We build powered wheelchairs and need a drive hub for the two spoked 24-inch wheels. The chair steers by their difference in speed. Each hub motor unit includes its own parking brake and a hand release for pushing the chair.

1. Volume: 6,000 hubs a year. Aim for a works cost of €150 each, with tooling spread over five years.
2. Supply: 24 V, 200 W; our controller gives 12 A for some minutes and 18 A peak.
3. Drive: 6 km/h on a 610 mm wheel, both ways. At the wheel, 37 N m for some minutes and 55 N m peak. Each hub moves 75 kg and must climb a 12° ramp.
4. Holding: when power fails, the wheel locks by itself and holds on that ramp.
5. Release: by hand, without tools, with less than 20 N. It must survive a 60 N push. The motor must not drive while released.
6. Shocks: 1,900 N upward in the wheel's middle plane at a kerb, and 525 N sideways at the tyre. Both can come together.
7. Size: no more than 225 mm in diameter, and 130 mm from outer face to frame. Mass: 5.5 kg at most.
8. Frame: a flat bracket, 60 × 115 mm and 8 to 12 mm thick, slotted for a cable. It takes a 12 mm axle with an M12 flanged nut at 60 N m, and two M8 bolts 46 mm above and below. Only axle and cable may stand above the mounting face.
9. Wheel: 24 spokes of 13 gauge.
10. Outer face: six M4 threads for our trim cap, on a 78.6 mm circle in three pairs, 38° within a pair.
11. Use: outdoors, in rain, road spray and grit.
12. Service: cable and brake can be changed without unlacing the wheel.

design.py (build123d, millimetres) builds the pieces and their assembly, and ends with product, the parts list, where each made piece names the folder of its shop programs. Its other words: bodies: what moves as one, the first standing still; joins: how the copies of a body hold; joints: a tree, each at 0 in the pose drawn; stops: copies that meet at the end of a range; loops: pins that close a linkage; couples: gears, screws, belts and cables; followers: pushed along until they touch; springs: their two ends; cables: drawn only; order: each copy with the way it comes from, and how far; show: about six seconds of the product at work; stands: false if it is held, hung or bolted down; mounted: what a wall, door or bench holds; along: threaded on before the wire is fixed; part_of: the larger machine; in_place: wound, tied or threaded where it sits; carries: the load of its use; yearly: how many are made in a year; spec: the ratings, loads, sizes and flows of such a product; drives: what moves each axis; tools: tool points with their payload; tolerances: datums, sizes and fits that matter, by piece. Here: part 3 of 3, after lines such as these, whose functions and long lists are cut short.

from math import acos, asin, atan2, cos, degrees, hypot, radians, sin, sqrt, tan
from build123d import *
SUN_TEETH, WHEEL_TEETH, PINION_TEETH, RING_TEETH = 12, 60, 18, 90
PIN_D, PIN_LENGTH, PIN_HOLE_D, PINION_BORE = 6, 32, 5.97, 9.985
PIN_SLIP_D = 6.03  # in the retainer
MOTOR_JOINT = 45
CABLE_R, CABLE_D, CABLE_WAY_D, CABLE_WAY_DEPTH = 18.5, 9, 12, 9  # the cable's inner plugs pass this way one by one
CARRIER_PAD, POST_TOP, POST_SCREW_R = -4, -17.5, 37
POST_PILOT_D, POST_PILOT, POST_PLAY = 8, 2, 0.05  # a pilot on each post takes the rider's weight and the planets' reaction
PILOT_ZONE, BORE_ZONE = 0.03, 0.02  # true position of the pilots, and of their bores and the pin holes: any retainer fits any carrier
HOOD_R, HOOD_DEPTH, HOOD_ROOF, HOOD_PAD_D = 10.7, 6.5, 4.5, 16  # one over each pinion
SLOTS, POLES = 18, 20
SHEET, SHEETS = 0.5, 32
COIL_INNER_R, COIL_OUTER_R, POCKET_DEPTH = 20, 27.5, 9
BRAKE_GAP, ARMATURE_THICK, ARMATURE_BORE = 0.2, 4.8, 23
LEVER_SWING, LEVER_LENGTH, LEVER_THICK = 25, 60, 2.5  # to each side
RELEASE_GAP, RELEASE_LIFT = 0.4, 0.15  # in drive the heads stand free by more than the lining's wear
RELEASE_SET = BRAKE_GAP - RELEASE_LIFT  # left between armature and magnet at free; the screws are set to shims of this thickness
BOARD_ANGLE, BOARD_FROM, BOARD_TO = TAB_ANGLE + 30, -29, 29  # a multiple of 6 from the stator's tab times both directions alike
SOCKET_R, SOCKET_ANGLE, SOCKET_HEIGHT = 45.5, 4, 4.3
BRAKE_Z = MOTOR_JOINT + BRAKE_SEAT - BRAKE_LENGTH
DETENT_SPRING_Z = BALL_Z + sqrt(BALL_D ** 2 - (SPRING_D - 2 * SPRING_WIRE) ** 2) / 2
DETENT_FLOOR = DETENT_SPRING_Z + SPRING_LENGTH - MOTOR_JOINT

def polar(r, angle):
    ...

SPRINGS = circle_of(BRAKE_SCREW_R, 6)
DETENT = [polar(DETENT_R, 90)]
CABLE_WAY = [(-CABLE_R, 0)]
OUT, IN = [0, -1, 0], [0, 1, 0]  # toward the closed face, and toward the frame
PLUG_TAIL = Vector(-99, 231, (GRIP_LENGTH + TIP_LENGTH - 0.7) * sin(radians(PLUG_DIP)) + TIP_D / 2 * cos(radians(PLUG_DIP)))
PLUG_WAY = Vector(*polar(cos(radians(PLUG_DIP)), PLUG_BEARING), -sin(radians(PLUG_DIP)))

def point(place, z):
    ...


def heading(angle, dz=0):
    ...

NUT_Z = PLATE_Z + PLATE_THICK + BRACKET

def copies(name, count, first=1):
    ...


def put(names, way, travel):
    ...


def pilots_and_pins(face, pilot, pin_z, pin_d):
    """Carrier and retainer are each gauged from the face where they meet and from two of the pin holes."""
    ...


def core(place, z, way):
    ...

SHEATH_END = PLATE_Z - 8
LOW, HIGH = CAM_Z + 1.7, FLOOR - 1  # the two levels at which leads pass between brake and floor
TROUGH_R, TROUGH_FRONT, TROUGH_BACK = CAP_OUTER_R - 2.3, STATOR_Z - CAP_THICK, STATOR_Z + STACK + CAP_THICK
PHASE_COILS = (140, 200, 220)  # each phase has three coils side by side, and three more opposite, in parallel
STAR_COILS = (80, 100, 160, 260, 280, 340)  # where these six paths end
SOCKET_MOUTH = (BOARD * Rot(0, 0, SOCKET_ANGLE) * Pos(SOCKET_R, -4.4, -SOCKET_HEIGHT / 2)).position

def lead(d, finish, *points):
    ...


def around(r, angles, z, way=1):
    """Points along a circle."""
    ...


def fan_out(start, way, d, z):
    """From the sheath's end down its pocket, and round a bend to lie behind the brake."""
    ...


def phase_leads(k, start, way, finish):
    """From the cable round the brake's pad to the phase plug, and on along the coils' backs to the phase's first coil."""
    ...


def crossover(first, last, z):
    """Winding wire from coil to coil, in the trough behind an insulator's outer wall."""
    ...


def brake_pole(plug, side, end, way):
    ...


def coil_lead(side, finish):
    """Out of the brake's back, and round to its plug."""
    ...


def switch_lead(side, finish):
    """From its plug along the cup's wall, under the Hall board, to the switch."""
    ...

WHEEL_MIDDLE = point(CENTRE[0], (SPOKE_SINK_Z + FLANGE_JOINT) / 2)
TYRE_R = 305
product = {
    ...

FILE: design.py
    "followers": [{"joint": "brake", "between": ["Release screw-1", "Release cam-1"], "toward": -1},
                  {"joint": "detent", "between": ["Detent ball-1", "Release cam-1"], "toward": -1},
                  {"joint": "switch", "between": ["Switch plunger-1", "Release cam-1"], "toward": 1}],
    "couples": [
        *[{"follows": f"planet {k}", "drive": "wheel", "ratio": RING_TEETH / PINION_TEETH, "between": [f"Pinion-{k}", "Ring gear-1"]} for k in (1, 2, 3)],
        {"follows": "rotor", "drive": "planet 1", "ratio": -WHEEL_TEETH / SUN_TEETH, "between": ["Sun shaft-1", "Planet wheel-1"]},
    ],
    "springs": [*[{"copy": f"Brake spring-{k + 1}", "from": ["core", point(p, BRAKE_Z + POCKET_DEPTH)], "to": ["brake", point(p, BRAKE_Z - BRAKE_GAP)]} for k, p in enumerate(SPRINGS)],
                {"copy": "Detent spring-1", "from": ["core", point(DETENT[0], MOTOR_JOINT + DETENT_FLOOR)], "to": ["detent", point(DETENT[0], DETENT_SPRING_Z)]}],
    # The motor gives 0.146 N m an ampere: 1.75 N m at 12 A and 2.6 at 18 A, times 25 at 85 %. 52 rpm is 6 km/h, and takes 23 V at 12 A.
    "drives": [
        {"joint": "wheel", "by": ["Coil-1", "Magnet-1"], "rated": 37, "peak": 55, "speed": 312, "brake": True},
    ],
    # All rails come from the chair's controller, behind its current limit and the battery's breaker, through the plug and one eleven-core cable:
    #   24 V, 12 A rated, 18 A peak: its three-phase bridge feeds U, V and W (1.5 mm2, yellow, green, blue) through the phase plug.
    #   24 V, 1.3 A for 0.3 s, then 10 V, 0.55 A: its brake output feeds the release switch and the brake coil in series (0.25 mm2, red and black), each through a plug.
    #   5 V, 20 mA: its sensor supply feeds the Hall board; three Hall signals and the thermistor's return to its inputs (6 x 0.14 mm2, to the keyed socket).
    # The switch is closed only with the lever at drive. The controller tests the brake circuit, and won't drive while it is open.
    # It cuts the current back from 90 C at the thermistor. The chair's stop switch cuts the bridge and the brake output together, and the springs close the brake.
    "cables": [
        lead(CABLE_D, "black rubber", core(CABLE_WAY[0], SHEATH_END, IN), core(CABLE_WAY[0], NUT_Z, IN),
             ["core", [-32, 184, 54], [-0.35, 0.7, -0.62]], ["core", list(PLUG_TAIL), list(PLUG_WAY)]),
        *phase_leads(0, (-CABLE_R + 1.2, -2.9), 200, "yellow plastic"),
        *phase_leads(1, (-CABLE_R - 1.1, -1.9), 196, "green plastic"),
        *phase_leads(2, (-CABLE_R + 1.2, -0.3), 192, "blue plastic"),
        *[crossover(a, a + 180, TROUGH_BACK + 0.7 + 1.35 * k) for k, a in enumerate(PHASE_COILS)],
        *[crossover(a, a + 20, TROUGH_FRONT - 0.8) for group in range(40, 400, 60) for a in (group, group + 20)],
        *[crossover(a, b, TROUGH_FRONT - 2.4) for a, b in zip(STAR_COILS, STAR_COILS[1:])],
        lead(1.2, "red plastic", *fan_out((-CABLE_R - 3.2, -1.2), 200, 1.2, HIGH), core(polar(44, 199), HIGH, heading(185)), brake_pole(1, 1, 1, -1)),
        switch_lead(1, "red plastic"),
        switch_lead(-1, "white plastic"),
        lead(1.2, "white plastic", brake_pole(1, -1, 1, 1), core(polar(48.8, 191.5), HIGH - 1.2, heading(-4)), brake_pole(0, 1, 1, -1)),
        coil_lead(1, "white plastic"),
        coil_lead(-1, "black plastic"),
        lead(1.2, "black plastic", *fan_out((-CABLE_R - 3.2, 0.1), 200, 1.2, HIGH), core(polar(37, 196), HIGH, heading(185)), brake_pole(0, -1, 1, -1)),
        lead(3, "grey plastic", *fan_out((-CABLE_R + 0.6, 2.5), 150, 3, LOW), *around(47, [132], LOW, -1), *around(48, [110], LOW - 1.2, -1),
             ["core", list(SOCKET_MOUTH), heading(BOARD_ANGLE - SOCKET_ANGLE - 90)]),
    ],
    "order": [
        # The stator is shrunk into the bare housing at 200 C; all else goes in cold, through its bore.
        put("Motor housing-1", OUT, 60),
        {"group": "stator", "steps": [
            put("Insulator-1", OUT, 20), *[put(name, IN, 20) for name in copies("Lamination", SHEETS)], put("Insulator-2", IN, 20),
            {"put": copies("Coil", SLOTS), "in_place": "wound"}]},
        put("@stator", OUT, 40),
        put("Axle-1", OUT, 110),
        put("Wave washer-1", OUT, 55),
        put(["Tail bearing outer-1", "Tail bearing inner-1"], OUT, 50),
        put("Release shaft-1", OUT, 75),
        # The cable goes in before anything covers its pocket. Its leads reach out of the cup: each is plugged in the hand, then laid on the floor.
        put("Grommet-1", IN, 50),
        {"put": ["Phase plug-1"], "path": [[0, -5, 0], [0, 0, -16], [0, -45, 0]]},
        {"group": "sensors", "steps": [put("Hall board-1", OUT, 10), put("Hall socket-1", IN, 10)]},
        {"put": ["@sensors"], "path": [[0, 0, 14], [0, -50, 0]]},
        put(copies("Board screw", 2), OUT, 45),
        put(["Release switch-1", "Switch plunger-1"], OUT, 50),
        put(copies("Switch screw", 2), OUT, 55),
        *[{"put": [f"Brake plug-{k}"], "path": [[20, 0, 0], [0, -50, 0]]} for k in (2, 1)],
        put("Detent spring-1", OUT, 60),
        put("Detent ball-1", OUT, 50),
        {"group": "brake", "steps": [
            put("Brake body-1", OUT, 20), put("Lead bush-1", OUT, 20), put("Brake coil-1", OUT, 20), put(copies("Brake spring", 6), OUT, 20), put("Armature-1", OUT, 20),
            put("Release cam-1", IN, 10),
            {**put(copies("Release screw", 2), IN, 25),
             "note": f"Cam dry and at free, threads degreased, armature clamped to the magnet on two {RELEASE_SET:.2f} feeler shims. "
                     f"Run each screw in until its head seats on the cam, which leaves it {RELEASE_GAP} free at drive. "
                     "Let the thread lock cure and prove it with 0.1 N m; then unclamp, draw the shims and grease the cam thinly."}]},
        put("@brake", OUT, 50),
        # The brake stays at free until the rotor is in, so that the disc lies loose. A feeler checks its gap, 0.15 to 0.25.
        put(copies("Spacer", 4), OUT, 35),
        {"group": "disc", "steps": [put("Disc hub-1", OUT, 10), put("Friction disc-1", OUT, 10)]},
        put("@disc", OUT, 30),
        put("Brake plate-1", OUT, 25),
        put(copies("Brake plate screw", 4), OUT, 50),
        {"group": "front", "steps": [
            put("Carrier-1", OUT, 20), put(copies("Planet pin", 3), OUT, 40), put("Lip seal-1", IN, 20), put(["Sun bearing outer-1", "Sun bearing inner-1"], IN, 20),
            put("Sun shaft-1", OUT, 75), put("Shim-1", IN, 40), put("Key-1", [1, 0, 0], 80),
            {"group": "rotor", "steps": [put("Rotor-1", IN, 30), put(copies("Magnet", POLES), IN, 30)]},
            put("@rotor", IN, 40), {"put": ["Rotor clip-1"], "path": [[16, 0, 0], [0, 30, 0]]}]},
        # Three guide studs in the housing's ears lead it down against the magnets' pull; the sun is turned until the hexagon drops into the disc.
        put("@front", OUT, 50),
        put(copies("Motor screw", 6), OUT, 45),
        # Gear grease: 30 g of tacky lithium-complex EP grease, NLGI 2. Pins, needle cups and washers take 3 g, sun and planets 15, the ring gear and its well 12.
        put(copies("Wheel washer", 3), OUT, 30),
        *[step for k in (1, 2, 3) for step in (
            {"group": f"planet {k}", "steps": [put(f"Pinion-{k}", OUT, 20), put(f"Planet wheel-{k}", IN, 20),
                                               put(f"Needle cup-{2 * k - 1}", OUT, 20), put(f"Needle cup-{2 * k}", IN, 20)]},
            put(f"@planet {k}", OUT, 30))],
        put(copies("Pinion washer", 3), OUT, 10),
        put("Retainer-1", OUT, 15),
        put(copies("Retainer screw", 3), OUT, 25),
        put("Hub shim-1", OUT, 15),
        {"group": "shell", "steps": [put("Shell-1", OUT, 20), put(["Outboard bearing outer-1", "Outboard bearing inner-1"], IN, 60),
                                     put("Ring gear-1", IN, 50), put(copies("Ring screw", 6), IN, 55),
                                     {"group": "flange", "steps": [put("Spoke flange-1", IN, 20), put("Flange O-ring-1", OUT, 10)]},
                                     put("@flange", IN, 20), put(copies("Flange screw", 6), IN, 30)]},
        put("@shell", OUT, 85),
        put("Journal O-ring-1", IN, 55),
        {"group": "cover", "steps": [put("Cover-1", IN, 20), put(["Inboard bearing outer-1", "Inboard bearing inner-1"], OUT, 55), put("Cover O-ring-1", OUT, 10)]},
        put("@cover", IN, 95),
        put(copies("Cover screw", 6), IN, 60),
        put("Release O-ring-1", IN, 50),
        put("Torque plate-1", IN, 50),
        put(copies("Plate screw", 4), IN, 50),
        put("Release lever-1", IN, 50),
        put("Lever screw-1", IN, 50),
        put("Axle nut-1", IN, 35),
        put(["Plug grip-1", "Plug tip-1"], [0, 0, 1], 30),
    ],
    "show": [
        {"move": {"brake": BRAKE_GAP}, "seconds": 0.2},
        {"move": {"wheel": 540}, "seconds": 2.4},
        {"move": {"wheel": 360}, "seconds": 1.1},
        {"move": {"brake": 0}, "seconds": 0.2},
        {"move": {"release": 2 * LEVER_SWING}, "seconds": 0.7},
        {"move": {"wheel": 420}, "seconds": 0.9},
        {"move": {"release": 0}, "seconds": 0.7},
    ],
    "tolerances": {
        "Carrier": pilots_and_pins(POST_TOP, (POST_PILOT_D - POST_PLAY, "h7", PILOT_ZONE), CARRIER_PAD / 2, PIN_HOLE_D),
        "Retainer": pilots_and_pins(0, (POST_PILOT_D, "H7", BORE_ZONE), -HOOD_DEPTH - HOOD_ROOF / 2, PIN_SLIP_D),
    },
    "tools": [{"on": "Shell-1", "at": WHEEL_MIDDLE, "payload_kg": 75}],
    "carries": [{"on": ["Shell-1"], "newtons": 750, "way": [0, 0, 1]}],
    "stands": False,
    "mounted": ["Torque plate-1"],
    "part_of": "electric wheelchair",
    "spec": {
        "grams": 4200,
        "volts": 24,
        "watts": 200,
        "mates": [["Axle-1", "M12"], ["Torque plate-1", "M8"], ["Shell-1", "M4"]],
        # peak torque, a kerb at 2.5 g, a sideways skid of the tyre, and a hand on the lever
        "loads": [{"joint": "wheel", "newton_metres": 55}, {"on": "Shell-1", "newtons": 1900, "way": [0, 0, 1], "at": WHEEL_MIDDLE},
                  {"on": "Shell-1", "newtons": 525, "way": IN, "at": point((0, TYRE_R), WHEEL_MIDDLE[1])}, {"joint": "release", "newtons": 60}],
    },
}
